**Background**

We rent light robot arms to small workshops by the week. The arms are set up by new hands each time, get bumped, and come back for overhaul. We need one strain wave joint module, with motor, gear, output bearing and drive in a single unit, for most of their axes. We need 2,000 a year.

**Goals**

- Turn 60 N m rated at 30 rpm, with 180 N m peak for starts and stops. The payload is 12 kg at 0.5 m.
- The same peak moment may also tilt the output.
- Repeat within 0.05 mm at 0.5 m.
- Run 5,000 hours at half the rated torque before gear overhaul.
- Let our workshop change the electronics without soldering or opening the greased gear.
- Protect itself from overheating.

**Constraints**

- The body fits a 70 mm H7 socket. Two rows of twelve radial M3 screws hold it, 6.5 and 20.5 mm from the output face and 30° apart.
- The driven link has a 56 mm pilot recess, twelve M4 screws on a 36 mm circle, reaching 8.5 mm in at most, and four 3 mm dowels between them.
- Length is at most 90 mm and mass at most 1.2 kg.
- A 7 mm harness runs through the middle.
- Supply is 48 V DC, at most 360 W per joint. Power (XT30) and CAN FD (JST XH) pass from joint to joint. A chain draws at most 15 A.
- Use is indoors at 5 to 40 °C. No grease may reach the customer's work.
- These axes need not hold a load with the power off.
- Works cost should be near 600 euros.
- The maker is a precision turning and milling shop. It has no gear hobbing machine, and it grinds round forms only.

# The design

**What 12 kg at half a metre asks**

The payload holds 12 × 9.81 × 0.5 = 59 N m, which is the rated torque. Peak torque is three times that. With the axis upright the same load tilts the output, so the bearing is sized for 180 N m too. At 30 rpm, 60 N m is 188 W at the output. At 180 N m that speed would take 565 W, beyond the 360 W supply, so peak torque is for slow starts and stops.

**Ratio and motor within 90 mm**

I take 100:1 and assume 70% gear efficiency. The motor then needs 60 / (100 × 0.7) = 0.86 N m at 3,000 rpm, and 2.57 N m at peak. A bought frameless kit gives 0.9 and 2.7 N m. Its stator is 60 mm across with an 18 mm stack, and the air gap is 0.5 mm.

A 50:1 gear would need 1.71 N m, so a 34 mm stack. That turns a length of 78.5 mm into about 95 mm, over the limit.

**A cup, because a hat loses diameter**

A hat-shaped flexspline is clamped outside its teeth. Inside the stack screws its clamp would end near radius 28 mm. With the same 7.6 mm of flexing diaphragm, its wall falls to radius 20.4 mm, against 24.1 mm for a cup. Torque at equal stress goes roughly with the cube, so the hat carries about 110 N m where the cup carries 180.

The cup has 200 teeth of module 0.25 and the circular spline 202, so each motor turn moves the cup back two teeth. The cup is 14.7 mm deep inside, with a 0.3 mm wall. Its diaphragm tapers from 0.5 mm at the boss to 0.27 mm at radius 20.5 mm. That thin place governs: 180,000 / (2π × 20.5² × 0.27) = 252 MPa shear at peak. With flexing added I estimate 530 MPa, against a yield of 1,100 MPa at 42 HRC. Fatigue must be tested.

Eight M4 screws hold the cup at radius 12.5 mm. At 5.6 kN each and ordinary friction of 0.15 they hold only 84 N m. A diamond-coated shim with friction 0.5 raises that to 280 N m.

**Raceways cut into the structure**

The link's M4 screws reach out to radius 20 mm, and the stack's clearance holes start at 29.3 mm. Crossed 4 mm rollers take 5.7 mm of the 9.3 mm between. A bought bearing would need its own rings and seats in the remaining 3.6 mm. So the inner ring, outer ring and upper race carry the grooves themselves.

There are 38 rollers on a 48.8 mm circle, 19 facing each way. At 180 N m of tilt the worst roller sees 4 × 180 / (0.0488 × 19) / sin 45° = 1.1 kN. The inner flank bears on 2.7 mm of each roller's length, so that is about 2,700 MPa, under the usual static limit of 4,000 MPa. The outer groove is split so the rollers can be laid in. Six M2 screws close the bearing so it can be tested alone.

**Torque into the links**

The circular spline has its own row of radial threads, so the gear's reaction goes straight into the socket: 180 / (12 × 0.035) = 429 N per screw. At the output, twelve M4 screws at 5.6 kN and friction 0.15 hold 181 N m at radius 18 mm. That barely covers the peak, and on an assumed friction, so the link's screws must be class 12.9, and the four dowels back them.

**A cable tube that turns with the output**

A tube fixed to the rear would also shield the harness from the fast shaft. I fix it to the output instead, because it then carries the output's position to the rear. Two magnetic code rings lie there, one inside the other, and one board reads both. That saves a second board and its wiring, which serves the cost aim. At 19 bits a step is 2.5 arcsec, or 0.006 mm at 0.5 m.

The bore is 8 mm. The tube is 9.98 mm outside and runs in the shaft's 12 mm bore, so about 1 mm of air parts them.

**Teeth and cam without a hobber or oval grinder**

The circular spline is broached right through in heat-treated 42CrMo4. The cup, also 42CrMo4, is bored to twice its wall, broached on an expanding mandrel, hardened, then ground thin and tumbled. The stiff blank bears the cutting.

The cam's oval can't be ground here. It is finish milled in one set-up with its shaft seat, which keeps the two true to each other and avoids an outside operation.

Cup, circular spline and wave generator are matched within 0.002 mm of mesh depth. Lost motion is then 2 × 0.002 × tan 30° / 25 rad, about 19 arcsec.

**Shells, rings and small parts**

Housing and cap are 6061-T6, turned from bar and anodised. Die casting would still leave every seat and thread to machine, which doesn't repay a tool at 2,000 a year. The bearing rings are 100Cr6, hardened only along their flanks so threads stay soft. The output flange, cable tube and code hubs are 7075-T6.

**Rotor support and grease**

The rotor runs in a 20 × 27 × 4 mm flanged bearing in front and a 17 × 23 × 4 mm bearing behind. A retainer fixes the front one. The rear one floats against a wave spring, so heat can lengthen the shaft. Gear thrust is roughly 2 × 180 / 0.05 × 0.07 × tan 30° = 290 N at peak, an estimate to test.

Lip seals close the output bearing and the gap between shaft and tube. O-rings close both faces of the circular spline, and the front bearing is sealed.

**Heat, plugs and loose wires**

Six transistors press through a soft pad on a boss in the cap. Thermistors in the winding and under the bridge let the controller cut the current. Three terminal pins rise from the stator into sockets on the drive board. The thermistor pair runs round that board's rim to a small plug. Power and bus sockets rise through windows in the floor of a 3 mm well and stop short of the end face, out of the way of knocks.

**Building and opening it**

1. Stator, front bearing, rotor, carrier and wave generator go into the housing.
2. The output bearing is closed and the cup screwed on. The circular spline's lead-in springs the cup oval.
3. The motor unit is lowered in and twelve M3 × 22 screws clamp the stack.
4. Cable tube and flange go in from the front; output code hub, boards and cap from the rear.

For a board change, the harness's rear contacts are unclipped, six cap screws and six board screws come out and the plugs pull off.

**Check against the brief**

- Rated and peak torque, payload: the motor covers them by 5% at 70% gear efficiency, and only just at 67%. To be tested, and the rated point is missed without breaks to cool. Both ratings are well above what gears of this size usually carry, so the torque at which teeth skip or the cup buckles must be worked out. Under 67% the motor needs a longer stack.
- Speed: met, 30 rpm at 3,000 motor rpm.
- Tilting: met at the rollers, about 2,700 of 4,000 MPa; the hardened depth and the screws are to be tested.
- Repeatability: to be tested. The 19 arcsec of lost motion is 0.046 mm at 0.5 m, close to the limit, so the controller must correct it by the output's code ring.
- Gear life: to be tested and doubtful. I estimate some hundreds to 1,400 hours for the wave bearing at full load, and eight times that at half torque. The goal needs 5,000 / 8 = 625 hours at full load; if the maker's load rating gives less, a stronger bearing must be found.
- Overheating: protection is provided, to be tested. The rated point may lose up to 360 − 188 = 172 W, while shell and link shed about 60 W by estimate. It is a short-duty rating. Without a break the rated point is missed, as the gear alone loses 188 / 0.7 − 188 = 81 W. Would about a third of the time, 60 / 172, with no load held in between, do for your arms, or must I find more cooling surface?
- Supply: 48 V met, by a 48 V motor and 100 V transistors; 360 W to be tested. At peak torque the winding loses about nine times its rated heat, to be worked out from its resistance. A 15 A chain feeds only two joints at full draw, and joints must not be plugged in live. New hands will try it, and through perhaps 0.1 ohm of cable a drive board's 200 microfarads would draw 48 / 0.1 = 480 A, against the plug's 30 A peak. So a limiter on each drive board, with a seventh transistor on its underside, fills them at 0.1 A, in 0.0002 × 48 / 0.1 = 0.1 s. This is to be tested, and a plug pulled under load still arcs, so the harness needs a latch.
- Socket, link face and plugs: met in size, if the outer ring, circular spline and anodised housing are held to h7. That the link's screws hold the peak torque isn't shown. If they slip, each dowel takes 180 / (4 × 0.018) = 2,500 N, which the link's holes must be checked for.
- Length: met, 78.5 of 90 mm without the cables' plugs. Mass: met, about 1.0 of 1.2 kg.
- Harness: met, 7 mm in an 8 mm bore. Its plugs don't pass, so they are fitted after threading.
- Electronics change: to be tested with the harness. The boards come out without soldering or opening the gear, but the harness's rear plugs must come off first, and refitting an XT30 plug to its cable needs soldering. So each joint comes with a harness that has a crimped 15 A connector behind the cap, and a short XT30 tail after it. The connector's contacts unclip and are at most 4.5 mm across. Drawn out one behind the other, each passes beside a 3 mm lead: 4.5 + 3 = 7.5 mm in the 8 mm bore, once the CAN leads are out. This harness isn't in the model yet. A new encoder board must be calibrated. Gear members are replaced only as a matched set.
- Grease and 5 to 40 °C: to be tested. The split between outer ring and upper race has no O-ring, only ground faces, so sealant must be added round the skirt's rim, under the stack screws' heads and, as their holes lead there too, between circular spline and housing. The cap's windows are not sealed against dust or water.
- No holding without power: accepted, but a free fall is not, and slow sinking is missed so far. A load can drive the joint back, so it must not hang over people. When power fails, the bridge's three lower transistors must short the motor's phases, so the load sinks slowly; their gates need a supply that the sinking load keeps charged. Shorted phases give it no voltage, so I have to work out how long each short may last between charges, and from what speed the load charges it. How fast 12 kg sinks, and how hard the short jolts the gear at full speed, must be tested.
- Volume: none of the made pieces needs a casting or moulding tool. Whether the shop can make 2,000 a year isn't shown until its machine hours are added up.
- Cost: not costed, and due against the 600 euros before release. The single encoder board, milled cam and shells from bar serve it.

I have yet to put the gate supply, the harness and the sealant into the model that follows, and they hold up the release.

design.py (build123d, millimetres) builds the pieces and their assembly, and ends with product, the parts list, where each made piece names the folder of its shop programs. Its other words: bodies: what moves as one, the first standing still; joins: how the copies of a body hold; joints: a tree, each at 0 in the pose drawn; couples: gears, screws, belts and cables; cables: drawn only; order: each copy with the way it comes from, and how far; show: about six seconds of the product at work; stands: false if it is held, hung or bolted down; mounted: what a wall, door or bench holds; bends: pressed aside as the other moves; part_of: the larger machine; yearly: how many are made in a year; spec: the ratings, loads, sizes and flows of such a product; drives: what moves each axis; tools: tool points with their payload; tolerances: datums, sizes and fits that matter, by piece. Part 1 of 2:

FILE: design.py
"""Strain wave joint module, 70 mm, 100:1, without brake. It stands on its output face; heights count from there."""

from math import cos, degrees, dist, pi, radians, sin, sqrt, tan

from build123d import *


# ---- Outside
BODY_D = 70
LENGTH = 78.5
BOSS_D, BOSS_H = 56, 1
FLANGE_D, FLANGE_TOP = 69.5, 3.1
RING_Z, SPLINE_Z, HOUSING_Z, CAP_Z = 3.5, 17.2, 23.2, 60.2  # where each part of the stack begins
CAP_D = 69.7
MOUNT_N, MOUNT_ROWS = 12, (6.5, 20.5)  # radial M3 for the link's 70 H7 socket
MOUNT_THREAD, MOUNT_DEPTH = 4, 5.5
CAP_SCREW_N, CAP_SCREW_A, CAP_SCREW_Z, CAP_SINK_D = 6, 35, 56.9, 4.5
SEAM, LEAD = 0.15, 0.3  # edge breaks at seams, lead-ins at fits
PLAY, SPIGOT, GRIP, BOND = 0.02, 0.08, 0.02, 0.04  # on the diameter: a small pilot, a large spigot, a press fit, a glue line
TRUE, DOWEL_PLAY = 0.01, 0.05  # on the diameter: the pilots that centre the gear's members; the holes of dowels that only clock
BEARING_GRIP, TUBE_GRIP = 0.01, 0.04  # bearings on steel; aluminium in steel
CAP_GRIP, HUB_GRIP = 0.015, 0.07  # aluminium round steel, still tight at 90 C
SEAL_GRIP = 0.15  # a seal's rim on the diameter, its lip on the radius

# Metric threads: pitch, core drill, clearance hole
THREADS = {1.6: (0.35, 1.25, 1.8), 2: (0.4, 1.6, 2.2), 3: (0.5, 2.5, 3.4), 4: (0.7, 3.3, 4.5)}
SUNK_HEADS = {1.6: (3, 1), 2: (3.8, 1.2)}  # ISO 7046: diameter, height

# ---- Output face
BORE_D = 8
OUTPUT_N, OUTPUT_R, OUTPUT_THREAD, OUTPUT_DEPTH = 12, 18, 5.9, 7  # M4, through the flange into the inner ring; the link's screws reach 8.5 in at most
LINK_PIN_N, LINK_PIN_A, LINK_PIN_DEPTH = 4, 15, 5  # 3 H7 between them, for the link's dowels
HUB_R = 12.5  # one circle for the cup's screws, the dowels and the flange's screws
CUP_SCREW_N, CUP_SCREW_A = 8, 22.5
DOWEL_D, DOWEL_L, DOWEL_DEPTH = 3, 6, 4
CUP_DOWELS, FLANGE_DOWELS = (0, 180), (90, 270)
FLANGE_SCREW_N, FLANGE_SCREW_A, FLANGE_SINK_D, FLANGE_SCREW_Z = 4, 45, 6.92, 0.1
HUB_D, FLANGE_LAND_D, FLANGE_PILOT_TOP = 16, 46, 5
GUARD_D, GUARD_H = 12, 2

# ---- Crossed roller bearing with a full set of rollers and its outer raceway split
RACE_R, RACE_Z, RACE_TOP = 24.4, 9.2, 12.3
ROLLER_N, ROLLER_D, ROLLER_L = 38, 4, 3.8
PRELOAD = 0.003  # the flanks are ground this much closer than a roller is thick; the rollers' grade is picked by the running torque
CASE_DEPTH = 1.2  # the flanks are induction hardened this deep, so that the soft core bears the rollers
VEE = (ROLLER_D - PRELOAD) / sqrt(2)  # a roller's middle to each groove's bottom
INNER_D, OUTER_BORE_D = 48, 49.6
MOUTH = VEE - (OUTER_BORE_D - INNER_D) / 4  # half the width of each groove
RELIEF_W, RELIEF_R = 1, 21.4
RACE_SEAT_D, RACE_BORE_D, RACE_CORNER, SKIRT_GAP = 67, 51.6, 0.5, 0.1  # the stack bears on the upper race, never on the skirt round it
RACE_SCREW_N, RACE_SCREW_R, RACE_SCREW_A, RACE_SCREW_Z = 6, 30.6, 36, 14.2  # M2, which close the bearing as a unit
RACE_CBORE_D, RACE_THREAD, RACE_DEPTH = 4.2, 3.7, 4.4
CUP_PILOT_D, CUP_PILOT_TOP, CUP_ROOM_D, HUB_CORNER = 31, 11.3, 35, 0.8
OUTPUT_SEAL = (INNER_D, 53, 2.5)
OUTPUT_SEAL_TOP = 6.2

# ---- The stack's screws, pilots and O-rings
STACK_N, STACK_R, STACK_A, STACK_L = 12, 31, 15, 22
STACK_CBORE_D, STACK_CBORE_H = 6, 3.2
STACK_THREAD, STACK_DEPTH = 6.5, 8
PIN_N, PIN_A, PIN_D, PIN_L, PIN_DEPTH = 2, 7.5, 2, 12, 4
PILOT_D, LIP_D = 56, 53.2
ORING_D, CORD, GLAND_H, LIP_H = 54, 1, 0.8, 0.6
LOWER_GLAND_Z, UPPER_GLAND_Z = 18.5, 27.2

# ---- Strain wave gear
MODULE, CUP_TEETH, RING_TEETH, FLANK_ANGLE = 0.25, 200, 202, 30
RATIO = CUP_TEETH // (RING_TEETH - CUP_TEETH)
ADDENDUM, ROOT_FILLET, TIP_RELIEF = 0.7 * MODULE, 0.35 * MODULE, 0.4 * MODULE
LIFT = MODULE  # how far each lobe pushes the cup out over the balls
RING_PITCH_R = MODULE * RING_TEETH / 2
TEETH_Z, CREST_Z, GEAR_TOP, RAMP_H = 20.6, 22.8, 27.8, 1.5  # the cup's teeth are straight up to the crest, and taper from there to the rim
CUP_WALL, CUP_CORNER, BOSS_FILLET = 0.3, 1, 0.8
DIAPHRAGM, TAPER_R = (0.5, 0.27), 20.5  # thick at the boss for the torque, thin beyond to flex
CUP_BOSS_D, CUP_Z, CUP_STEP_Z, CUP_FLOOR = 33, 10.3, 11.5, 13.1
SHIM_D, SHIM_T = 30.4, 0.15  # with friction 0.5 the cup's eight screws hold 280 N m at their least preload
CUP_SEAT_Z = CUP_Z - SHIM_T
FLEX_BORE, FLEX_D, FLEX_W, FLEX_RING = 35.8, 48.2, 7, 0.9  # the flexible bearing
BALL_N, BALL_D = 23, 4.76
CAM_Z, BALL_Z, CAM_D = GEAR_TOP - FLEX_W, GEAR_TOP - FLEX_W / 2, FLEX_BORE + GRIP
CAM_LIP_D, CAM_LIP_BORE, CAM_LIP_H = 37.8, 33.2, 0.6
CAM_RECESS_D, CAM_WEB_Z = 20.6, 23.1
CAM_HOLE_N, CAM_HOLE_R, CAM_HOLE_D = 12, 13.8, 4.5
CAM_SCREW_N, CAM_SCREW_R, CAM_THREAD, CAM_DEPTH = 6, 8, 5.2, 6.4

# ---- Rotor shaft and its bearings (bore, outside, width)
FRONT_BEARING, FRONT_Z = (20, 27, 4), 29.8  # F6704
FRONT_FLANGE, NIP = (28.5, 0.8), 0.1  # its flange stands proud of the housing, so the retainer clamps it
REAR_BEARING, REAR_Z = (17, 23, 4), 52.2  # 6703
TUBE_BEARING = (10, 15, 4)  # 6700
FRONT_JOURNAL, REAR_JOURNAL = FRONT_BEARING[0] + BEARING_GRIP, REAR_BEARING[0] + BEARING_GRIP
SHOULDER = 0.9  # how far a shoulder covers a bearing's ring
SHAFT_BORE, SHAFT_Z, SHAFT_TOP = 12, 26.8, 59.6
COLLAR_D, COLLAR_H = 29.4, 0.7
WAIST_D, WAIST, SEAT_TOP = 16, (37.7, 47.5), 50.5
SHAFT_SEAL = (10, 14, 3)
SPRING_H, SPRING_FREE = 1.2, 2.2  # 17 N, and 9 N with bearings and shoulders all at their narrowest
SPRING_T, SPRING_W, SPRING_WAVES, SPRING_PRESS = 0.3, 1.3, 3, 0.15
RETAINER_D, RETAINER_T = 38, 1.5
RETAINER_N, RETAINER_R, RETAINER_SINK_D, RETAINER_THREAD, RETAINER_DEPTH = 6, 16.5, 3.6, 3, 3.6  # blind, to keep the grease in
TUBE_D, TUBE_SEAT_D, TUBE_COLLAR_D, TUBE_COLLAR, TUBE_TOP = TUBE_BEARING[0] - PLAY, 11, 14, (5.1, 5.9), 66
FLAT_R, FLAT_Z = TUBE_D / 2 - 0.2, 63  # for the output code hub's set screw

# ---- Frameless motor
STATOR_D, STATOR_BORE, STATOR_Z, STATOR_H = 60, 39, 35, 18
SLOTS, TOOTH_W, SHOE_T, SLOT_MOUTH, BACK_IRON = 18, 3.2, 1, 1.6, 2.2
COIL_W, COIL_R, END_TURN = 7, (20.8, 27.4), 3
ROTOR_BORE, YOKE_D, ROTOR_D, ROTOR_Z, ROTOR_H = 28, 34, 38, 34.9, 19
POLES, MAGNET_ARC = 20, 15
STATOR_TOP = STATOR_Z + STATOR_H
KEY_D, KEY_L, KEY_R, KEY_A = 2, 6, 30.6, 100  # one dowel clocks stator and carrier, so the terminals rise under their sockets
POTTING_R, POTTING_TOP, TURRET_D, TURRET_TOP = (20.2, 28.2), 56.3, 4, 60

# ---- Housing inside, carrier and cap inside
GEAR_ROOM_D, WEB_Z, WEB_TOP, ROOM = 51.6, 28.7, 34.5, 0.3
CHANNEL_R, CHANNEL_Z, STATOR_SHOULDER_R = (20, 28.8), 31.3, 29
REBATE_D, LEDGE_Z = 67, 53.2
CARRIER_N, CARRIER_R, CARRIER_A, CARRIER_SINK_D, CARRIER_THREAD, CARRIER_DEPTH = 6, 31.6, 5, 3.1, 4.2, 5.2
BRIM_T, DRUM_D, DRUM_BORE, CARRIER_HUB_D, CARRIER_HUB_Z = 1.2, 59, 57, 26.4, 51.7
PLATE_Z, PLATE_TOP, RIM_BORE = 56.7, 58.2, 48
SKIRT_Z, CAP_BORE, CAP_BOSS_Z, CEILING_Z = 54.9, 62, 71.1, 74.3
CAP_HOLLOW_R, CAP_HOLLOW = 33.3, (61.7, 69.7)
CAP_HUB_D, CAP_POCKET_R, TUBE_BEARING_Z, CAP_WEB_Z = 18, 30.8, 71.2, 75.7
SINK_R, SINK_ARC = (16.4, 23.6), 140  # the boss that cools the transistors
NICHE_ARC, NICHE_A, NICHE_TOP = 130, 280, 77.3  # over the motor's sockets
WELL_R, WELL_ARC, WELL_A, WELL_Z = (10, 32), 120, 90, 75.5  # finger room round the outside plugs
PAD_T = 1.5  # a soft gap pad of Shore 00 40, squeezed to 1.2 on the transistors by about 25 N

# ---- Encoders and boards
CODE_Z, CODE_T = 61, 1
OUTPUT_CODE, MOTOR_CODE = (15, 29.5), (30.5, 44.5)  # bore, outside
MOTOR_HUB_D, MOTOR_HUB_Z, CODE_LIP_H = 46, 58.7, 0.6
OUTPUT_HUB_Z, OUTPUT_NECK_TOP, OUTPUT_HUB_TOP, SET_SCREW_Z = 60.1, 67.1, 75.4, 64.7
STOP_D, STOP_Z = 11.2, TUBE_BEARING_Z - 0.3  # the hub's shoulder under the tube bearing
BOARD_D, ENCODER_BORE, DRIVE_BORE = 59, 16, 12
ENCODER_Z, ENCODER_T, SPACER_D, SPACER_H, DRIVE_T = 63.3, 0.8, 4, 3.6, 1.2
DRIVE_Z = ENCODER_Z + ENCODER_T + SPACER_H
DRIVE_TOP = DRIVE_Z + DRIVE_T
POST_R, POST_ANGLES = 26.7, (0, 60, 120, 180, 245, 295)
PHASE_ANGLES, SENSOR_A = (220, 270, 320), 342  # where the motor's leads rise
LEAD_R, NOTCH_W = 26.3, 6
GATE_R, GATE_Z = 23.5, 56.4  # the carrier's slots, which terminals and plug pass
FET, FET_R, FET_OFFSET = (6, 5, 1), 20, 3
LIMITER_AT = (14, 0)  # the inrush limiter's transistor, under the drive board
POWER, POWER_R, POWER_ANGLES, POWER_PITCH, POWER_PIN = (5.2, 10.2, 9.5), 24, (30, 150), 5, 1.8  # XT30
BUS, BUS_AT, BUS_PITCH, BUS_PIN = (5.75, 9.9, 7), (4.4, 22), 2.5, 0.95  # JST XH, 3 poles
BUS_ROW = -0.525  # its pins stand this far off its middle
WINDOW_GAP, WINDOW_CORNER = 0.6, 1.1
BULLET_D, BULLET_TOP, SOCKET_D, SOCKET_H = 2, 73.2, 2.8, 6
LINK, LINK_AT, LINK_HEIGHTS = (5.4, 3.4), (0, 13), (1.2, 2.3)  # 2 x 4 poles at 1.27, board to board: header, socket
LINK_NETS = ["+5V", "GND", "SCK", "MOSI", "MISO", "CS_MOTOR", "CS_OUTPUT", "GND"]
SENSOR_SOCKET, SENSOR_TONGUE, SENSOR_GRIP_H = (2.9, 4, 4.25), (1.7, 3), 1.8  # JST SH, 2 poles

LOW = (Align.CENTER, Align.CENTER, Align.MIN)
HIGH = (Align.CENTER, Align.CENTER, Align.MAX)


def polar(r, angle):
    return r * cos(radians(angle)), r * sin(radians(angle))


def spaced(count, first=0):
    return [first + 360 * k / count for k in range(count)]


def ring_of(r, z, angles, down=False):
    """Places on a bolt circle, with their z up or down."""
    return [Rot(Z=a) * Pos(r, 0, z) * Rot(X=180 * down) for a in angles]


def radial(r, z, angles):
    """Places on a cylinder, with their z pointing outward."""
    return [Rot(Z=a) * Pos(r, 0, z) * Rot(Y=90) for a in angles]


def half_section(*corners):
    """A turned outline through (radius, height) or (radius, height, chamfer)."""
    points = []
    for before, corner, after in zip(corners[-1:] + corners[:-1], corners, corners[1:] + corners[:1]):
        here = corner[:2]
        for other in (before[:2], after[:2]) if len(corner) > 2 else ():
            share = corner[2] / dist(here, other)
            points.append(tuple(p + (q - p) * share for p, q in zip(here, other)))
        if len(corner) == 2:
            points.append(here)
    return Plane.XZ * Face(Wire.make_polygon(points))


def rounded(outline, *corners):
    """A turned outline with its corners at (radius, height, fillet) rounded."""
    for r, z, radius in corners:
        outline = outline.fillet_2d(radius, [outline.vertices().sort_by_distance((r, 0, z))[0]])
    return outline


def tapped(size, thread, depth):
    """A blind tapped hole under z = 0, to subtract."""
    core = THREADS[size][1] / 2
    return Solid.revolve(half_section((0, 1), (size / 2, 1), (size / 2, -thread), (core, -thread), (core, -depth), (0, -depth)), 360, Axis.Z)


def countersunk(size, sink, depth):
    """A clearance hole with a 90 degree sink at z = 0, to subtract from a curved wall."""
    hole = THREADS[size][2] / 2
    return Solid.revolve(half_section((0, 0.5), (sink / 2 + 0.5, 0.5), (hole, hole - sink / 2), (hole, -depth), (0, -depth)), 360, Axis.Z)


def oval(r):
    """The cam's four-arc curve, as long as a circle of radius r, with its lobes on X."""
    shift = 2 * LIFT / (2 - sqrt(2))
    side = (r + LIFT - shift) / sqrt(2)
    x, y = shift + side, side
    arcs = [((x, -y), (r + LIFT, 0), (x, y)), ((x, y), (0, r - LIFT), (-x, y)), ((-x, y), (-r - LIFT, 0), (-x, -y)), ((-x, -y), (0, LIFT - r), (x, -y))]
    return Wire([Edge.make_three_point_arc(*arc) for arc in arcs])


def cup_pitch_r(z):
    """The cup flares from its diaphragm: its teeth are set in by what the lobes lift them at each height, so the whole face bears."""
    hinge = CUP_FLOOR - DIAPHRAGM[1] / 2
    return RING_PITCH_R - LIFT * (z - hinge) / (BALL_Z - hinge)


def tooth_space(pitch_r, way):
    """A tooth space on +X with straight flanks and a round root, which lies outward (1) or inward (-1)."""
    angle = radians(FLANK_ANGLE)
    apex = pi * MODULE / 4 / tan(angle)
    middle = apex - ROOT_FILLET / sin(angle)
    mouth, foot = ([(pitch_r + way * depth, side * (apex - depth) * tan(angle)) for side in (1, -1)] for depth in (-MODULE, middle + ROOT_FILLET * sin(angle)))
    root = Edge.make_three_point_arc(foot[0], (pitch_r + way * (middle + ROOT_FILLET), 0), foot[1])
    return Face(Wire([root, *Wire.make_polygon([foot[1], mouth[1], mouth[0], foot[0]], close=False).edges()]))


def band(radii, arc, middle):
    """An arc-shaped strip with round ends."""
    r = sum(radii) / 2
    return SlotArc(Edge.make_three_point_arc(*(polar(r, middle + k * arc / 2) for k in (-1, 0, 1))), radii[1] - radii[0], mode=Mode.PRIVATE)


STACK_ANGLES, PIN_ANGLES = spaced(STACK_N, STACK_A), spaced(PIN_N, PIN_A)
CUP_ANGLES, FLANGE_ANGLES = spaced(CUP_SCREW_N, CUP_SCREW_A), spaced(FLANGE_SCREW_N, FLANGE_SCREW_A)
CAP_ANGLES, CARRIER_ANGLES = spaced(CAP_SCREW_N, CAP_SCREW_A), spaced(CARRIER_N, CARRIER_A)
RACE_ANGLES, LINK_PIN_ANGLES = spaced(RACE_SCREW_N, RACE_SCREW_A), spaced(LINK_PIN_N, LINK_PIN_A)
CUP_SPACES, RING_SPACES = spaced(CUP_TEETH, 180 / CUP_TEETH), spaced(RING_TEETH)
LEAD_ANGLES, KEY_Z, RETAINER_FACE = (*PHASE_ANGLES, SENSOR_A), LEDGE_Z + BRIM_T - KEY_L, FRONT_Z + NIP
FRONT_TOP, REAR_TOP = FRONT_Z + FRONT_BEARING[2], REAR_Z + REAR_BEARING[2]
COIL_PLACES = ring_of(0, STATOR_Z + STATOR_H / 2, spaced(SLOTS))
POWER_PLACES = ring_of(POWER_R, DRIVE_TOP, POWER_ANGLES)
BUS_PLACES = [Pos(side * BUS_AT[0], BUS_AT[1], DRIVE_TOP) for side in (1, -1)]
FET_PLACES = [Rot(Z=a) * Pos(FET_R, side * FET_OFFSET, DRIVE_TOP) for a in PHASE_ANGLES for side in (1, -1)]
LIMITER_PLACE = Pos(*LIMITER_AT, DRIVE_Z) * Rot(X=180)


# ---------------------------------------------------------------- output and its bearing

def output_flange_section():
    pilot = (HUB_D - PLAY) / 2
    return half_section(
        (GUARD_D / 2, 0, LEAD), (BOSS_D / 2, 0, SEAM), (BOSS_D / 2, BOSS_H), (FLANGE_D / 2, BOSS_H, LEAD), (FLANGE_D / 2, FLANGE_TOP, SEAM),
        (FLANGE_LAND_D / 2, FLANGE_TOP), (FLANGE_LAND_D / 2, RING_Z), (pilot, RING_Z), (pilot, FLANGE_PILOT_TOP, LEAD),
        (BORE_D / 2, FLANGE_PILOT_TOP, LEAD), (BORE_D / 2, GUARD_H), (GUARD_D / 2, GUARD_H))


def make_output_flange():
    with BuildPart() as part:
        revolve(output_flange_section(), Axis.Z)
        with PolarLocations(OUTPUT_R, OUTPUT_N):
            Hole(THREADS[4][2] / 2)
        with Locations(ring_of(HUB_R, 0, FLANGE_DOWELS) + ring_of(OUTPUT_R, 0, LINK_PIN_ANGLES)):
            Hole((DOWEL_D + DOWEL_PLAY) / 2)
        with Locations(ring_of(HUB_R, 0, FLANGE_ANGLES, down=True)):
            CounterSinkHole(THREADS[3][2] / 2, FLANGE_SINK_D / 2, counter_sink_angle=90)
    return part.part


def inner_ring_section(stock=0):
    """The seal's land, the inner groove, and the seats of cup, tube and flange. stock: what is left for grinding."""
    rim, vee, relief = INNER_D / 2 + stock, VEE - stock * sqrt(2), RELIEF_W / 2
    mouth, foot = vee - RACE_R + rim, RACE_R - vee + relief
    pilot, floor, seat = CUP_PILOT_D / 2 - stock, CUP_SEAT_Z + stock, TUBE_SEAT_D / 2 - stock
    recess = HUB_D / 2 - stock
    outline = half_section(
        (recess, RING_Z, LEAD + stock), (rim, RING_Z, LEAD + stock), (rim, RACE_Z - mouth), (foot, RACE_Z - relief), (RELIEF_R, RACE_Z - relief),
        (RELIEF_R, RACE_Z + relief), (foot, RACE_Z + relief), (rim, RACE_Z + mouth), (rim, RACE_TOP, SEAM + stock), (CUP_ROOM_D / 2, RACE_TOP, SEAM),
        (CUP_ROOM_D / 2, CUP_PILOT_TOP), (pilot, CUP_PILOT_TOP, SEAM + stock), (pilot, floor), (seat, floor, LEAD), (seat, TUBE_COLLAR[1], LEAD + stock), (recess, TUBE_COLLAR[1]))
    return rounded(outline, (recess, TUBE_COLLAR[1], HUB_CORNER), (pilot, floor, LEAD), (CUP_ROOM_D / 2, CUP_PILOT_TOP, RACE_CORNER))


def make_inner_ring():
    with BuildPart() as part:
        revolve(inner_ring_section(), Axis.Z)
        with Locations(ring_of(OUTPUT_R, RING_Z, spaced(OUTPUT_N), down=True)):
            add(tapped(4, OUTPUT_THREAD, OUTPUT_DEPTH), mode=Mode.SUBTRACT)
        with Locations(ring_of(OUTPUT_R, RING_Z, LINK_PIN_ANGLES, down=True)):
            Hole(DOWEL_D / 2, LINK_PIN_DEPTH)
        with Locations(ring_of(HUB_R, CUP_SEAT_Z, CUP_ANGLES)):
            Hole(4 / 2)
        with Locations(ring_of(HUB_R, CUP_SEAT_Z, FLANGE_ANGLES)):
            Hole(3 / 2)
        with Locations(ring_of(HUB_R, CUP_SEAT_Z, CUP_DOWELS) + ring_of(HUB_R, RING_Z, FLANGE_DOWELS, down=True)):
            Hole(DOWEL_D / 2, DOWEL_DEPTH)
    return part.part


def upper_race_section(stock=0):
    """The upper flank of the outer groove, and the spigot for the circular spline."""
    lip, bore, vee = OUTER_BORE_D / 2, RACE_BORE_D / 2, VEE - stock * sqrt(2)
    rim, pilot, top = (RACE_SEAT_D - TRUE) / 2 + stock, (PILOT_D - TRUE) / 2 + stock, SPLINE_Z + stock
    outline = half_section(
        (RACE_R + vee + stock, RACE_Z - stock), (rim, RACE_Z - stock, RACE_CORNER + SEAM + stock), (rim, top, LEAD), (pilot, top), (pilot, LOWER_GLAND_Z, LEAD + stock),
        (LIP_D / 2, LOWER_GLAND_Z), (LIP_D / 2, LOWER_GLAND_Z + LIP_H), (bore, LOWER_GLAND_Z + LIP_H, SEAM), (bore, RACE_TOP), (lip, RACE_TOP), (lip, RACE_Z + vee + RACE_R - lip))
    return rounded(outline, (bore, RACE_TOP, RACE_CORNER))


def make_upper_race():
    with BuildPart() as part:
        revolve(upper_race_section(), Axis.Z)
        with Locations(ring_of(STACK_R, SPLINE_Z, STACK_ANGLES)):
            Hole(THREADS[3][2] / 2)
        with Locations(ring_of(RACE_SCREW_R, SPLINE_Z, RACE_ANGLES)):
            CounterBoreHole(THREADS[2][2] / 2, RACE_CBORE_D / 2, SPLINE_Z - RACE_SCREW_Z)
        with Locations(ring_of(STACK_R, SPLINE_Z, PIN_ANGLES)):
            Hole((PIN_D + DOWEL_PLAY) / 2, PIN_DEPTH)
    return part.part


def outer_ring_section(stock=0):
    """The lower flank of the outer groove, and the skirt that centres the upper race."""
    lip, seal, vee = OUTER_BORE_D / 2, OUTPUT_SEAL[1] / 2, VEE - stock * sqrt(2)
    seat, top = RACE_SEAT_D / 2 - stock, SPLINE_Z - SKIRT_GAP
    outline = half_section(
        (seal, RING_Z, LEAD), (BODY_D / 2, RING_Z, 0.5), (BODY_D / 2, top, LEAD - SKIRT_GAP), (seat, top, LEAD + stock), (seat, RACE_Z + stock),
        (RACE_R + vee + stock, RACE_Z + stock), (lip, RACE_Z - vee - RACE_R + lip), (lip, OUTPUT_SEAL_TOP), (seal, OUTPUT_SEAL_TOP))
    return rounded(outline, (seat, RACE_Z + stock, RACE_CORNER), (seal, OUTPUT_SEAL_TOP, RACE_CORNER))


def make_outer_ring():
    with BuildPart() as part:
        revolve(outer_ring_section(), Axis.Z)
        with Locations(ring_of(STACK_R, RING_Z, STACK_ANGLES, down=True)):
            CounterBoreHole(THREADS[3][2] / 2, STACK_CBORE_D / 2, STACK_CBORE_H)
        with Locations(ring_of(RACE_SCREW_R, RACE_Z, RACE_ANGLES)):
            add(tapped(2, RACE_THREAD, RACE_DEPTH), mode=Mode.SUBTRACT)
        with Locations(radial(BODY_D / 2, MOUNT_ROWS[0], spaced(MOUNT_N))):
            add(tapped(3, MOUNT_THREAD, MOUNT_DEPTH), mode=Mode.SUBTRACT)
    return part.part


def make_roller():
    with BuildPart() as part:
        Cylinder(ROLLER_D / 2, ROLLER_L)
        chamfer(part.edges().filter_by(GeomType.CIRCLE), 0.2)
    return part.part


def cable_tube_section():
    seat, tube = (TUBE_SEAT_D + TUBE_GRIP) / 2, TUBE_D / 2
    return half_section(
        (BORE_D / 2, TUBE_COLLAR[0], LEAD), (TUBE_COLLAR_D / 2, TUBE_COLLAR[0], SEAM), (TUBE_COLLAR_D / 2, TUBE_COLLAR[1]), (seat, TUBE_COLLAR[1]),
        (seat, CUP_SEAT_Z), (tube, CUP_SEAT_Z + 2), (tube, TUBE_TOP, LEAD), (BORE_D / 2, TUBE_TOP, SEAM))


def make_cable_tube():
    with BuildPart() as part:
        revolve(cable_tube_section(), Axis.Z)
        with Locations((FLAT_R, 0, FLAT_Z)):
            Box(1, TUBE_D, TUBE_TOP - FLAT_Z, align=(Align.MIN, Align.CENTER, Align.MIN), mode=Mode.SUBTRACT)
    return part.part


# ---------------------------------------------------------------- strain wave gear

def flexspline_section(stock=0):
    """The tips follow the taper outside the balls and are cut back inside them, where the cup lifts too little for whole teeth to pass."""
    bore, wall, floor = FLEX_D / 2 - stock, FLEX_D / 2 + CUP_WALL + stock, CUP_FLOOR + stock
    pilot, boss, tip = (CUP_PILOT_D - TRUE) / 2 + stock, CUP_BOSS_D / 2 + stock, cup_pitch_r(BALL_Z) + ADDENDUM
    root, under, step = CUP_FLOOR - DIAPHRAGM[0] - stock, CUP_FLOOR - DIAPHRAGM[1] - stock, CUP_STEP_Z - stock
    outline = half_section(
        (HUB_D / 2, CUP_Z - stock, LEAD + stock), (pilot, CUP_Z - stock, LEAD + stock), (pilot, step), (boss, step), (boss, root), (TAPER_R, under), (wall, under),
        (wall, TEETH_Z - RAMP_H), (tip - TIP_RELIEF, TEETH_Z), (tip, BALL_Z), (cup_pitch_r(GEAR_TOP) + ADDENDUM, GEAR_TOP, LEAD), (bore, GEAR_TOP, SEAM + stock), (bore, floor), (HUB_D / 2, floor))
    return rounded(outline, (boss, root, BOSS_FILLET - stock), (wall, under, CUP_CORNER + CUP_WALL + stock), (bore, floor, CUP_CORNER - stock))


def make_flexspline():
    """Drawn round, as it is cut; in the joint the wave generator springs it oval by LIFT."""
    space = Pos(Z=CREST_Z) * tooth_space(cup_pitch_r(CREST_Z), -1)
    taper = Vector(cup_pitch_r(GEAR_TOP + 1) - cup_pitch_r(CREST_Z), 0, GEAR_TOP + 1 - CREST_Z)
    cutter = Solid.extrude(space, (0, 0, TEETH_Z - RAMP_H - CREST_Z)) + Solid.extrude(space, taper)
    with BuildPart() as part:
        revolve(flexspline_section(), Axis.Z)
        with Locations(ring_of(HUB_R, CUP_FLOOR, CUP_ANGLES)):
            Hole(THREADS[4][2] / 2)
        with Locations(ring_of(HUB_R, CUP_FLOOR, CUP_DOWELS)):
            Hole((DOWEL_D + DOWEL_PLAY) / 2)
        with Locations(ring_of(0, 0, CUP_SPACES)):
            add(cutter, mode=Mode.SUBTRACT)
    return part.part


def make_friction_shim():
    with BuildPart() as part:
        add(sleeve(HUB_D, SHIM_D, SHIM_T))
        with Locations(ring_of(HUB_R, 0, CUP_ANGLES)):
            Hole(THREADS[4][2] / 2)
        with Locations(ring_of(HUB_R, 0, CUP_DOWELS)):
            Hole((DOWEL_D + DOWEL_PLAY) / 2)
    return part.part


def circular_spline_section(stock=0):
    tip, pilot, recess, gland = RING_PITCH_R - ADDENDUM, (PILOT_D - TRUE) / 2 + stock, PILOT_D / 2 - stock, LOWER_GLAND_Z + GLAND_H
    return half_section(
        (recess, SPLINE_Z, LEAD + stock), (BODY_D / 2, SPLINE_Z, LEAD), (BODY_D / 2, HOUSING_Z, LEAD), (pilot, HOUSING_Z), (pilot, UPPER_GLAND_Z, LEAD + stock),
        (LIP_D / 2, UPPER_GLAND_Z), (LIP_D / 2, GEAR_TOP), (tip, GEAR_TOP), (tip, gland, 2 * LEAD), (recess, gland))


def make_circular_spline():
    space = tooth_space(RING_PITCH_R, 1)
    with BuildPart() as part:
        revolve(circular_spline_section(), Axis.Z)
        with Locations(ring_of(STACK_R, HOUSING_Z, STACK_ANGLES)):
            Hole(THREADS[3][2] / 2)
        with Locations(ring_of(STACK_R, HOUSING_Z, PIN_ANGLES)):
            Hole(PIN_D / 2)
        with Locations(radial(BODY_D / 2, MOUNT_ROWS[1], spaced(MOUNT_N))):
            add(tapped(3, MOUNT_THREAD, MOUNT_DEPTH), mode=Mode.SUBTRACT)
        with Locations(ring_of(0, SPLINE_Z, RING_SPACES)):
            add(Solid.extrude(space, (0, 0, GEAR_TOP - SPLINE_Z)), mode=Mode.SUBTRACT)
    return part.part


def cam_section(stock=0):
    """The round blank, before the oval is cut. stock: what is left in the shaft's seat, which is bored with the oval."""
    seat, lip = (FRONT_JOURNAL + TRUE) / 2, CAM_Z - CAM_LIP_H
    return half_section(
        (SHAFT_BORE / 2, CAM_WEB_Z), (CAM_RECESS_D / 2, CAM_WEB_Z), (CAM_RECESS_D / 2, CAM_Z), (CAM_LIP_BORE / 2, CAM_Z), (CAM_LIP_BORE / 2, lip),
        (CAM_LIP_D / 2, lip, SEAM), (CAM_LIP_D / 2, GEAR_TOP), (seat + SHOULDER, GEAR_TOP), (seat + SHOULDER, FRONT_Z), (seat - stock, FRONT_Z, LEAD + stock), (seat - stock, SHAFT_Z), (SHAFT_BORE / 2, SHAFT_Z))


def make_cam():
    with BuildPart() as part:
        revolve(cam_section(), Axis.Z)
        with BuildSketch(Plane.XY.offset(CAM_Z)):
            Circle(CAM_LIP_D / 2 + 1)
            add(Face(oval(CAM_D / 2)), mode=Mode.SUBTRACT)
        extrude(amount=FLEX_W, mode=Mode.SUBTRACT)
        chamfer(part.faces().filter_by(Plane.XY).filter_by_position(Axis.Z, GEAR_TOP - 0.01, GEAR_TOP + 0.01)[0].outer_wire().edges(), LEAD)
        with Locations(ring_of(CAM_HOLE_R, GEAR_TOP, spaced(CAM_HOLE_N, 180 / CAM_HOLE_N))):
            Hole(CAM_HOLE_D / 2)
        with Locations(ring_of(CAM_SCREW_R, SHAFT_Z, spaced(CAM_SCREW_N))):
            Hole(THREADS[2][2] / 2)
    return part.part


BALL_R = (FLEX_BORE + FLEX_D) / 4
BALL_PLACES = [Pos(oval(BALL_R).position_at(k / BALL_N)) * Pos(Z=BALL_Z) for k in range(BALL_N)]


def make_flexible_inner_ring():
    """Oval, as it lies on the cam."""
    with BuildPart() as part:
        with BuildSketch(Plane.XY.offset(-FLEX_W / 2)):
            add(Face(oval(FLEX_BORE / 2 + FLEX_RING), [oval(FLEX_BORE / 2)]))
        extrude(amount=FLEX_W)
        track = oval(BALL_R)
        with BuildSketch(Plane(track @ 0, z_dir=track % 0)):
            Circle(BALL_D / 2 + 0.01)
        sweep(path=track, mode=Mode.SUBTRACT)
    return part.part


def make_flexible_outer_ring():
    """Round, like the cup that it turns with; the balls over each lobe push both out by LIFT."""
    with BuildPart() as part:
        Cylinder(FLEX_D / 2, FLEX_W)
        chamfer(part.edges().filter_by(GeomType.CIRCLE), LEAD)
        Hole(FLEX_D / 2 - FLEX_RING)
        Torus(BALL_R, BALL_D / 2 + 0.01, mode=Mode.SUBTRACT)
    return part.part


def make_ball():
    with BuildPart() as part:
        Sphere(BALL_D / 2)
    return part.part


def make_ball_cage():
    with BuildPart() as part:
        with BuildSketch(Plane.XY.offset(CAM_Z + 0.5)):
            add(Face(oval(BALL_R + 0.8), [oval(BALL_R - 0.8)]))
        extrude(amount=FLEX_W / 2 + 0.4)
        with Locations(BALL_PLACES):
            Sphere(BALL_D / 2 + 0.03, mode=Mode.SUBTRACT)
    return part.part


# ---------------------------------------------------------------- motor

def rotor_shaft_section(stock=0):
    front, rear, seat, seal = FRONT_JOURNAL / 2, REAR_JOURNAL / 2, (ROTOR_BORE - BOND) / 2, SHAFT_SEAL[1] / 2
    return half_section(
        (SHAFT_BORE / 2, SHAFT_Z, LEAD), (front + stock, SHAFT_Z, LEAD + stock), (front + stock, FRONT_TOP), (front + SHOULDER, FRONT_TOP), (front + SHOULDER, ROTOR_Z - COLLAR_H),
        (COLLAR_D / 2, ROTOR_Z - COLLAR_H), (COLLAR_D / 2, ROTOR_Z), (seat, ROTOR_Z), (seat, WAIST[0]), (WAIST_D / 2, WAIST[0]), (WAIST_D / 2, WAIST[1]),
        (seat, WAIST[1]), (seat, SEAT_TOP, 0.5), (rear + SHOULDER, SEAT_TOP), (rear + SHOULDER, REAR_Z), (rear + stock, REAR_Z), (rear + stock, SHAFT_TOP, LEAD + stock),
        (seal, SHAFT_TOP, LEAD), (seal, SHAFT_TOP - SHAFT_SEAL[2]), (SHAFT_BORE / 2, SHAFT_TOP - SHAFT_SEAL[2]))


def make_rotor_shaft():
    with BuildPart() as part:
        revolve(rotor_shaft_section(), Axis.Z)
        with Locations(ring_of(CAM_SCREW_R, SHAFT_Z, spaced(CAM_SCREW_N), down=True)):
            add(tapped(2, CAM_THREAD, CAM_DEPTH), mode=Mode.SUBTRACT)
    return part.part


def make_stator():
    with BuildPart() as part:
        with BuildSketch():
            Circle(STATOR_BORE / 2 + SHOE_T)
            with PolarLocations(STATOR_BORE / 2, SLOTS, 180 / SLOTS):
                Rectangle(4 * SHOE_T, SLOT_MOUTH, mode=Mode.SUBTRACT)
            with PolarLocations((STATOR_D + STATOR_BORE) / 4, SLOTS):
                Rectangle((STATOR_D - STATOR_BORE) / 2 - SHOE_T, TOOTH_W)
            add(Face(Wire.make_circle(STATOR_D / 2), [Wire.make_circle(STATOR_D / 2 - BACK_IRON)]))
            Circle(STATOR_BORE / 2, mode=Mode.SUBTRACT)
            with Locations(polar(KEY_R, KEY_A)):
                Circle((KEY_D + BOND) / 2, mode=Mode.SUBTRACT)
        extrude(amount=STATOR_H)
    return part.part


def make_stator_coil():
    with BuildPart() as part:
        with BuildSketch(Plane.YZ.offset(COIL_R[0])):
            RectangleRounded(COIL_W, STATOR_H + 2 * END_TURN, END_TURN)
            Rectangle(TOOTH_W, STATOR_H, mode=Mode.SUBTRACT)
        extrude(amount=COIL_R[1] - COIL_R[0])
    return part.part


def make_phase_plug():
    """A terminal pin, whose head is welded to the winding's end and potted with it."""
    r, foot = (BULLET_D + GRIP) / 2, STATOR_TOP + END_TURN
    with BuildPart() as part:
        revolve(half_section((0, foot), (SOCKET_D / 2, foot), (SOCKET_D / 2, foot + 1), (r, foot + 1), (r, BULLET_TOP, 2 * LEAD), (0, BULLET_TOP)), Axis.Z)
    return part.part


def make_stator_potting():
    """Encloses the rear end turns, and holds each terminal pin upright in a turret."""
    coil, pin = make_stator_coil(), make_phase_plug()
    with BuildPart() as part:
        with BuildSketch(Plane.XY.offset(STATOR_TOP)):
            Circle(POTTING_R[1])
            Circle(POTTING_R[0], mode=Mode.SUBTRACT)
        extrude(amount=POTTING_TOP - STATOR_TOP)
        with Locations(ring_of(LEAD_R, STATOR_TOP, PHASE_ANGLES)):
            Cylinder(TURRET_D / 2, TURRET_TOP - STATOR_TOP, align=LOW)
        with Locations(COIL_PLACES):
            add(coil, mode=Mode.SUBTRACT)
        with Locations(ring_of(LEAD_R, 0, PHASE_ANGLES)):
            add(pin, mode=Mode.SUBTRACT)
    return part.part


def sleeve(bore, outside, height):
    with BuildPart() as part:
        Cylinder(outside / 2, height, align=LOW)
        Hole(bore / 2)
    return part.part


def make_rotor_yoke():
    return sleeve(ROTOR_BORE, YOKE_D, ROTOR_H)


def make_rotor_magnet():
    with BuildPart() as part:
        revolve(half_section((YOKE_D / 2, 0), (ROTOR_D / 2, 0), (ROTOR_D / 2, ROTOR_H), (YOKE_D / 2, ROTOR_H)), Axis.Z, MAGNET_ARC)
    return part.part


def housing_section():
    seat, stator = FRONT_BEARING[1] / 2, (STATOR_D + BOND) / 2
    gland, collar, retainer = UPPER_GLAND_Z + GLAND_H, COLLAR_D / 2 + ROOM, RETAINER_D / 2 + ROOM
    flange, ledge = (FRONT_FLANGE[0] + ROOM) / 2, FRONT_Z + FRONT_FLANGE[1]
    return half_section(
        (PILOT_D / 2, HOUSING_Z, LEAD), (BODY_D / 2, HOUSING_Z, SEAM), (BODY_D / 2, CAP_Z, SEAM), (REBATE_D / 2, CAP_Z, LEAD), (REBATE_D / 2, LEDGE_Z),
        (stator, LEDGE_Z, LEAD), (stator, STATOR_Z), (STATOR_SHOULDER_R, STATOR_Z), (STATOR_SHOULDER_R, WEB_TOP), (collar, WEB_TOP), (collar, FRONT_TOP),
        (seat, FRONT_TOP), (seat, ledge, SEAM), (flange, ledge), (flange, RETAINER_FACE, LEAD), (retainer, RETAINER_FACE), (retainer, WEB_Z),
        (GEAR_ROOM_D / 2, WEB_Z), (GEAR_ROOM_D / 2, gland), (PILOT_D / 2, gland))


def make_housing():
    with BuildPart() as part:
        revolve(housing_section(), Axis.Z)
        with BuildSketch(Plane.XY.offset(CHANNEL_Z)):  # room for the end turns
            Circle(CHANNEL_R[1])
            Circle(CHANNEL_R[0], mode=Mode.SUBTRACT)
        extrude(amount=WEB_TOP - CHANNEL_Z, mode=Mode.SUBTRACT)
        with Locations(ring_of(STACK_R, HOUSING_Z, STACK_ANGLES, down=True)):
            add(tapped(3, STACK_THREAD, STACK_DEPTH), mode=Mode.SUBTRACT)
        with Locations(ring_of(STACK_R, HOUSING_Z, PIN_ANGLES, down=True)):
            Hole((PIN_D + DOWEL_PLAY) / 2, PIN_DEPTH)
        with Locations(ring_of(KEY_R, LEDGE_Z, [KEY_A])):
            Hole((KEY_D + BOND) / 2, LEDGE_Z - KEY_Z)
        with Locations(ring_of(RETAINER_R, RETAINER_FACE, spaced(RETAINER_N), down=True)):
            add(tapped(1.6, RETAINER_THREAD, RETAINER_DEPTH), mode=Mode.SUBTRACT)
        with Locations(ring_of(CARRIER_R, LEDGE_Z, CARRIER_ANGLES)):
            add(tapped(1.6, CARRIER_THREAD, CARRIER_DEPTH), mode=Mode.SUBTRACT)
        with Locations(radial(BODY_D / 2, CAP_SCREW_Z, CAP_ANGLES)):
            add(countersunk(2, CAP_SINK_D, 3), mode=Mode.SUBTRACT)
    return part.part


def make_retainer():
    with BuildPart() as part:
        Cylinder(RETAINER_D / 2, RETAINER_T, align=LOW)
        Hole(FRONT_BEARING[1] / 2 - SHOULDER)
        with Locations(ring_of(RETAINER_R, 0, spaced(RETAINER_N), down=True)):
            CounterSinkHole(THREADS[1.6][2] / 2, RETAINER_SINK_D / 2, counter_sink_angle=90)
    return part.part


def carrier_section():
    """The round blank, before its underside is hollowed."""
    seat, brim = (REAR_BEARING[1] + PLAY) / 2, (REBATE_D - PLAY) / 2
    lip = seat - SPRING_W
    return half_section(
        (seat, CARRIER_HUB_Z, LEAD), (CARRIER_HUB_D / 2, CARRIER_HUB_Z, SEAM), (CARRIER_HUB_D / 2, LEDGE_Z), (brim, LEDGE_Z, LEAD), (brim, LEDGE_Z + BRIM_T),
        (DRUM_D / 2, LEDGE_Z + BRIM_T), (DRUM_D / 2, ENCODER_Z, SEAM), (RIM_BORE / 2, ENCODER_Z, SEAM), (RIM_BORE / 2, PLATE_TOP), (lip, PLATE_TOP),
        (lip, REAR_TOP + SPRING_H), (seat, REAR_TOP + SPRING_H))


def make_carrier():
    with BuildPart() as part:
        revolve(carrier_section(), Axis.Z)
        with BuildSketch(Plane.XY.offset(LEDGE_Z)):
            Circle(DRUM_BORE / 2)
            Circle(CARRIER_HUB_D / 2, mode=Mode.SUBTRACT)
        extrude(amount=PLATE_Z - LEDGE_Z, mode=Mode.SUBTRACT)
        with BuildSketch(Plane.XY.offset(GATE_Z)), Locations(ring_of(GATE_R + NOTCH_W, 0, LEAD_ANGLES)):
            SlotCenterToCenter(2 * NOTCH_W, NOTCH_W)
        extrude(amount=ENCODER_Z - GATE_Z, mode=Mode.SUBTRACT)
        with Locations(ring_of(KEY_R, LEDGE_Z, [KEY_A])):
            Hole((KEY_D + DOWEL_PLAY) / 2)
        with Locations(ring_of(POST_R, ENCODER_Z, POST_ANGLES)):
            Hole(2 / 2)
        with Locations(ring_of(CARRIER_R, LEDGE_Z + BRIM_T, CARRIER_ANGLES)):
            CounterSinkHole(THREADS[1.6][2] / 2, CARRIER_SINK_D / 2, counter_sink_angle=90)
    return part.part


def make_wave_spring():
    """SPRING_FREE high when free; drawn nearly as fitted, SPRING_PRESS into its seat at each crest."""
    outer, swing = REAR_BEARING[1] / 2 - 0.1, (SPRING_H - SPRING_T) / 2 + SPRING_PRESS
    rims = [Edge.make_spline([(*polar(r, a), swing * cos(radians(SPRING_WAVES * a))) for a in spaced(12 * SPRING_WAVES)], periodic=True, parameters=list(range(12 * SPRING_WAVES + 1))) for r in (outer - SPRING_W, outer)]
    with BuildPart() as part:
        add(Solid.extrude(Face.make_surface_from_curves(*rims), (0, 0, SPRING_T)))
    return part.part


# ---------------------------------------------------------------- encoders, boards and cap

def motor_hub_section():
    bore, code = (REAR_JOURNAL - HUB_GRIP) / 2, (MOTOR_CODE[1] + BOND) / 2
    neck = REAR_BEARING[0] / 2 + SHOULDER
    return half_section(
        (bore, REAR_TOP, LEAD), (neck, REAR_TOP), (neck, MOTOR_HUB_Z), (MOTOR_HUB_D / 2, MOTOR_HUB_Z, SEAM), (MOTOR_HUB_D / 2, CODE_Z + CODE_LIP_H),
        (code, CODE_Z + CODE_LIP_H, SEAM), (code, CODE_Z), (MOTOR_CODE[0] / 2, CODE_Z), (MOTOR_CODE[0] / 2, SHAFT_TOP), (bore, SHAFT_TOP))


def make_motor_hub():
    with BuildPart() as part:
        revolve(motor_hub_section(), Axis.Z)
    return part.part


def output_hub_section():
    """Stops on the end of the cable tube, which sets the sensor's gap, and runs on as the tube bearing's journal."""
    bore, neck, journal = (TUBE_D + PLAY) / 2, (OUTPUT_CODE[0] - BOND) / 2, TUBE_D / 2
    return half_section(
        (bore, OUTPUT_HUB_Z, LEAD), (OUTPUT_CODE[1] / 2, OUTPUT_HUB_Z, SEAM), (OUTPUT_CODE[1] / 2, CODE_Z), (neck, CODE_Z), (neck, OUTPUT_NECK_TOP, LEAD),
        (STOP_D / 2, OUTPUT_NECK_TOP), (STOP_D / 2, STOP_Z), (journal, STOP_Z), (journal, OUTPUT_HUB_TOP, LEAD), (BORE_D / 2, OUTPUT_HUB_TOP, LEAD), (BORE_D / 2, TUBE_TOP, SEAM), (bore, TUBE_TOP))


def make_output_hub():
    with BuildPart() as part:
        revolve(output_hub_section(), Axis.Z)
        with Locations(radial(OUTPUT_CODE[0] / 2, SET_SCREW_Z, [0])):
            Hole(2 / 2, 4)
    return part.part


def make_motor_code_ring():
    return sleeve(*MOTOR_CODE, CODE_T)


def make_output_code_ring():
    return sleeve(*OUTPUT_CODE, CODE_T)


def encoder_board_outline():
    with BuildSketch(mode=Mode.PRIVATE) as outline:
        Circle(BOARD_D / 2)
        Circle(ENCODER_BORE / 2, mode=Mode.SUBTRACT)
        with Locations(ring_of(LEAD_R + NOTCH_W / 2, 0, LEAD_ANGLES)):
            SlotCenterToCenter(NOTCH_W, NOTCH_W, mode=Mode.SUBTRACT)
    return outline.sketch


def make_encoder_board():
    with BuildPart() as part:
        extrude(encoder_board_outline(), ENCODER_T)
        with Locations(ring_of(POST_R, 0, POST_ANGLES)):
            Hole(THREADS[2][2] / 2)
    return part.part


def make_drive_board():
    with BuildPart() as part:
        Cylinder(BOARD_D / 2, DRIVE_T, align=LOW)
        Hole(DRIVE_BORE / 2)
        with Locations(ring_of(POST_R, 0, POST_ANGLES)):
            Hole(THREADS[2][2] / 2)
        with Locations(ring_of(LEAD_R, 0, PHASE_ANGLES)):
            Hole(SOCKET_D / 2 + 0.1)
        with Locations(ring_of(POWER_R, 0, POWER_ANGLES)), GridLocations(0, POWER_PITCH, 1, 2):
            Hole(POWER_PIN / 2)
        with Locations([Pos(BUS_ROW, 0, -DRIVE_TOP) * place for place in BUS_PLACES]), GridLocations(0, BUS_PITCH, 1, 3):
            Hole(BUS_PIN / 2)
    return part.part


def rear_cap_section():
    """The round blank, before the room for the drive's parts is milled."""
    skirt, seat, top = (REBATE_D - SPIGOT) / 2, (TUBE_BEARING[1] - CAP_GRIP) / 2, TUBE_BEARING_Z + TUBE_BEARING[2]
    return half_section(
        (CAP_BORE / 2, SKIRT_Z, LEAD), (skirt, SKIRT_Z, LEAD), (skirt, CAP_Z), (CAP_D / 2, CAP_Z, SEAM), (CAP_D / 2, LENGTH, LEAD), (GUARD_D / 2, LENGTH, LEAD),
        (GUARD_D / 2, LENGTH - GUARD_H), (BORE_D / 2, LENGTH - GUARD_H), (BORE_D / 2, CAP_WEB_Z), (seat - SHOULDER, CAP_WEB_Z), (seat - SHOULDER, top),
        (seat, top), (seat, CAP_BOSS_Z, LEAD), (CAP_BORE / 2, CAP_BOSS_Z),
        (CAP_BORE / 2, CAP_HOLLOW[1]), (CAP_HOLLOW_R, CAP_HOLLOW[1]), (CAP_HOLLOW_R, CAP_HOLLOW[0]), (CAP_BORE / 2, CAP_HOLLOW[0]))


def make_rear_cap():
    with BuildPart() as part:
        revolve(rear_cap_section(), Axis.Z)
        with BuildSketch(Plane.XY.offset(CAP_BOSS_Z)):
            Circle(CAP_POCKET_R)
            Circle(CAP_HUB_D / 2, mode=Mode.SUBTRACT)
            add(band(SINK_R, SINK_ARC, PHASE_ANGLES[1]), mode=Mode.SUBTRACT)
        extrude(amount=CEILING_Z - CAP_BOSS_Z, mode=Mode.SUBTRACT)
        with BuildSketch(Plane.XY.offset(CEILING_Z)):
            add(band((SINK_R[1], CAP_POCKET_R), NICHE_ARC, NICHE_A))
        extrude(amount=NICHE_TOP - CEILING_Z, mode=Mode.SUBTRACT)
        with BuildSketch(Plane.XY.offset(WELL_Z)):
            add(band(WELL_R, WELL_ARC, WELL_A))
        extrude(amount=LENGTH - WELL_Z, mode=Mode.SUBTRACT)
        with BuildSketch(Plane.XY.offset(CEILING_Z)):
            for places, socket in ((POWER_PLACES, POWER), (BUS_PLACES, BUS)):
                with Locations([Pos(Z=-DRIVE_TOP) * place for place in places]):
                    RectangleRounded(socket[0] + 2 * WINDOW_GAP, socket[1] + 2 * WINDOW_GAP, WINDOW_CORNER)
        extrude(amount=WELL_Z - CEILING_Z, mode=Mode.SUBTRACT)
        with Locations(radial(REBATE_D / 2, CAP_SCREW_Z, CAP_ANGLES)):
            Hole(2 / 2, 3)
    return part.part


def make_thermal_pad():
    with BuildPart() as part:
        with BuildSketch():
            add(band(SINK_R, SINK_ARC, PHASE_ANGLES[1]))
        extrude(amount=PAD_T)
    return part.part


def make_transistor():
    with BuildPart() as part:
        Box(*FET, align=LOW)
    return part.part

def shrouded_socket(size, floor, pitch, poles, pin, row=0):
    with BuildPart() as part:
        Box(*size, align=LOW)
        with Locations((0, 0, floor)):
            Box(size[0] - 1.2, size[1] - 1.2, size[2], align=LOW, mode=Mode.SUBTRACT)
        with Locations((row, 0, size[2] - 1)), GridLocations(0, pitch, 1, poles):
            Cylinder(pin / 2 - 0.1, size[2] + DRIVE_T, align=HIGH)
        with Locations((size[0] / 2 - 0.6, 0, floor)):  # key
            Box(0.8, 0.8, size[2] - floor, align=LOW)
    return part.part


def make_power_socket():
    return shrouded_socket(POWER, 3, POWER_PITCH, 2, POWER_PIN)


def make_power_outlet():
    """The female half, whose live contacts lie deep in its nose."""
    with BuildPart() as part:
        Box(*POWER[:2], 4, align=LOW)
        Box(POWER[0] - 1.4, POWER[1] - 1.4, POWER[2], align=LOW)
        with GridLocations(0, POWER_PITCH, 1, 2):
            Cylinder(POWER_PIN / 2 - 0.1, DRIVE_T + 1, align=HIGH)
        with Locations((0, 0, POWER[2])), GridLocations(0, POWER_PITCH, 1, 2):
            Hole(POWER_PIN / 2, 6)
        with Locations((POWER[0] / 2 - 0.6, 0, 4)):  # keyway
            Box(1, 1, POWER[2], align=LOW, mode=Mode.SUBTRACT)
    return part.part


def make_bus_socket():
    return shrouded_socket(BUS, 1.8, BUS_PITCH, 3, BUS_PIN, BUS_ROW)


def make_phase_socket():
    with BuildPart() as part:
        Cylinder(SOCKET_D / 2, SOCKET_H, align=LOW)
        with Locations((0, 0, DRIVE_T)):
            Cylinder(SOCKET_D / 2 + 0.5, 0.5, align=LOW)
        with Locations(Rot(X=180)):
            CounterSinkHole(BULLET_D / 2, BULLET_D / 2 + LEAD, counter_sink_angle=60)
    return part.part


def make_sensor_socket():
    with BuildPart() as part:
        Box(*SENSOR_SOCKET, align=LOW)
        with Locations((0.2, 0, 1)):
            Box(*SENSOR_TONGUE, SENSOR_SOCKET[2], align=LOW, mode=Mode.SUBTRACT)
    return part.part


def make_sensor_plug():
    with BuildPart() as part:
        with Locations((0.2, 0, 1)):
            Box(SENSOR_TONGUE[0] + 2 * GRIP, SENSOR_TONGUE[1] + 2 * GRIP, SENSOR_SOCKET[2], align=LOW)
        with Locations((0, 0, SENSOR_SOCKET[2])):
            Box(*SENSOR_SOCKET[:2], SENSOR_GRIP_H, align=LOW)
    return part.part


def make_link_header():
    with BuildPart() as part:
        Box(*LINK, LINK_HEIGHTS[0], align=LOW)
        with GridLocations(1.27, 1.27, 4, 2):
            Box(0.4, 0.4, SPACER_H - 0.4, align=LOW)
    return part.part


def make_link_socket():
    with BuildPart() as part:
        Box(*LINK, LINK_HEIGHTS[1], align=HIGH)
        with Locations((0, 0, -0.2)), GridLocations(1.27, 1.27, 4, 2):
            Box(0.4, 0.4, SPACER_H, align=HIGH, mode=Mode.SUBTRACT)
    return part.part


def make_spacer():
    return sleeve(THREADS[2][2], SPACER_D, SPACER_H)


# ---------------------------------------------------------------- standard parts

def make_guard_ring():
    with BuildPart() as part:
        add(sleeve(BORE_D, GUARD_D, GUARD_H))
        fillet(part.edges().filter_by(GeomType.CIRCLE).group_by(SortBy.RADIUS)[0], 0.8)
    return part.part


def make_o_ring():
    with BuildPart() as part:
        Torus((ORING_D + CORD) / 2, CORD / 2)
    return part.part


def lip_seal(bore, outside, width):
    """Its back lies on z = 0; drawn free, so rim and lip press."""
    r, big = bore / 2, (outside + SEAL_GRIP) / 2
    with BuildPart() as part:
        revolve(half_section((r + 0.4, 0), (big, 0), (big, width, 0.4), (big - 0.7, width), (big - 0.7, 0.8), (r + 0.8, 0.8), (r + 0.6, width - 0.4), (r + 0.2, width - 0.4), (r - SEAL_GRIP, width - 0.9)), Axis.Z)
    return part.part


def bearing_inner(bore, outside, width):
    with BuildPart() as part:
        revolve(half_section((bore / 2, 0, 0.2), (bore / 2 + SHOULDER, 0), (bore / 2 + SHOULDER, width), (bore / 2, width, 0.2)), Axis.Z)
        with Locations((0, 0, width / 2)):
            Torus((bore + outside) / 4, (outside - bore + 8) / 14 + 0.02, mode=Mode.SUBTRACT)
    return part.part


def bearing_outer(bore, outside, width):
    """With both seals, and the track of the balls."""
    r, big = bore / 2 + SHOULDER + 0.03, outside / 2
    with BuildPart() as part:
        revolve(half_section((r, 0.3), (big - SHOULDER, 0.3), (big - SHOULDER, 0), (big, 0, 0.2), (big, width, 0.2), (big - SHOULDER, width), (big - SHOULDER, width - 0.3), (r, width - 0.3)), Axis.Z)
        with Locations((0, 0, width / 2)):
            Torus((bore + outside) / 4, (outside - bore + 8) / 14)
    return part.part


def make_front_bearing_outer():
    with BuildPart() as part:
        add(bearing_outer(*FRONT_BEARING))
        add(sleeve(FRONT_BEARING[1] - 2 * SHOULDER, *FRONT_FLANGE))
    return part.part


def socket_screw(size, length):
    """ISO 4762."""
    head, key = {2: (3.8, 1.5), 3: (5.5, 2.5), 4: (7, 3)}[size]
    with BuildPart() as part:
        revolve(half_section((0, -length), (size / 2, -length, size / 8), (size / 2, 0), (head / 2, 0), (head / 2, size, size / 10), (0, size)), Axis.Z)
        with BuildSketch(Plane.XY.offset(size)):
            RegularPolygon(key / 2, 6, major_radius=False)
        extrude(amount=-0.55 * size, mode=Mode.SUBTRACT)
    return part.part


def flange_screw():
    """ISO 10642 M3x8."""
    with BuildPart() as part:
        revolve(half_section((0, -8), (1.5, -8, LEAD), (1.5, -1.86), (3.36, 0), (0, 0)), Axis.Z)
        with BuildSketch():
            RegularPolygon(1, 6, major_radius=False)
        extrude(amount=-1.3, mode=Mode.SUBTRACT)
    return part.part


def cross_screw(size, length):
    """ISO 7046, countersunk with a cross recess."""
    head, high = SUNK_HEADS[size]
    with BuildPart() as part:
        revolve(half_section((0, -length), (size / 2, -length, size / 10), (size / 2, -high), (head / 2, (head - size) / 2 - high), (head / 2, 0), (0, 0)), Axis.Z)
        for plane in (Plane.XZ, Plane.YZ):
            with BuildSketch(plane):
                Polygon((-0.38 * head, 0), (-0.1 * head, -high), (0.1 * head, -high), (0.38 * head, 0), align=None)
            extrude(amount=0.1 * head, both=True, mode=Mode.SUBTRACT)
    return part.part


def sunk(size, sink):
    """How far the top of a cross screw lies under the face of its countersink."""
    return (sink - size) / 2 - SUNK_HEADS[size][1]


def make_set_screw():
    """ISO 4026 M2x2.5."""
    with BuildPart() as part:
        revolve(half_section((0, -2.5), (1, -2.5, 0.24), (1, 0), (0, 0)), Axis.Z)
        with BuildSketch():
            RegularPolygon(0.45, 6, major_radius=False)
        extrude(amount=-1, mode=Mode.SUBTRACT)
    return part.part
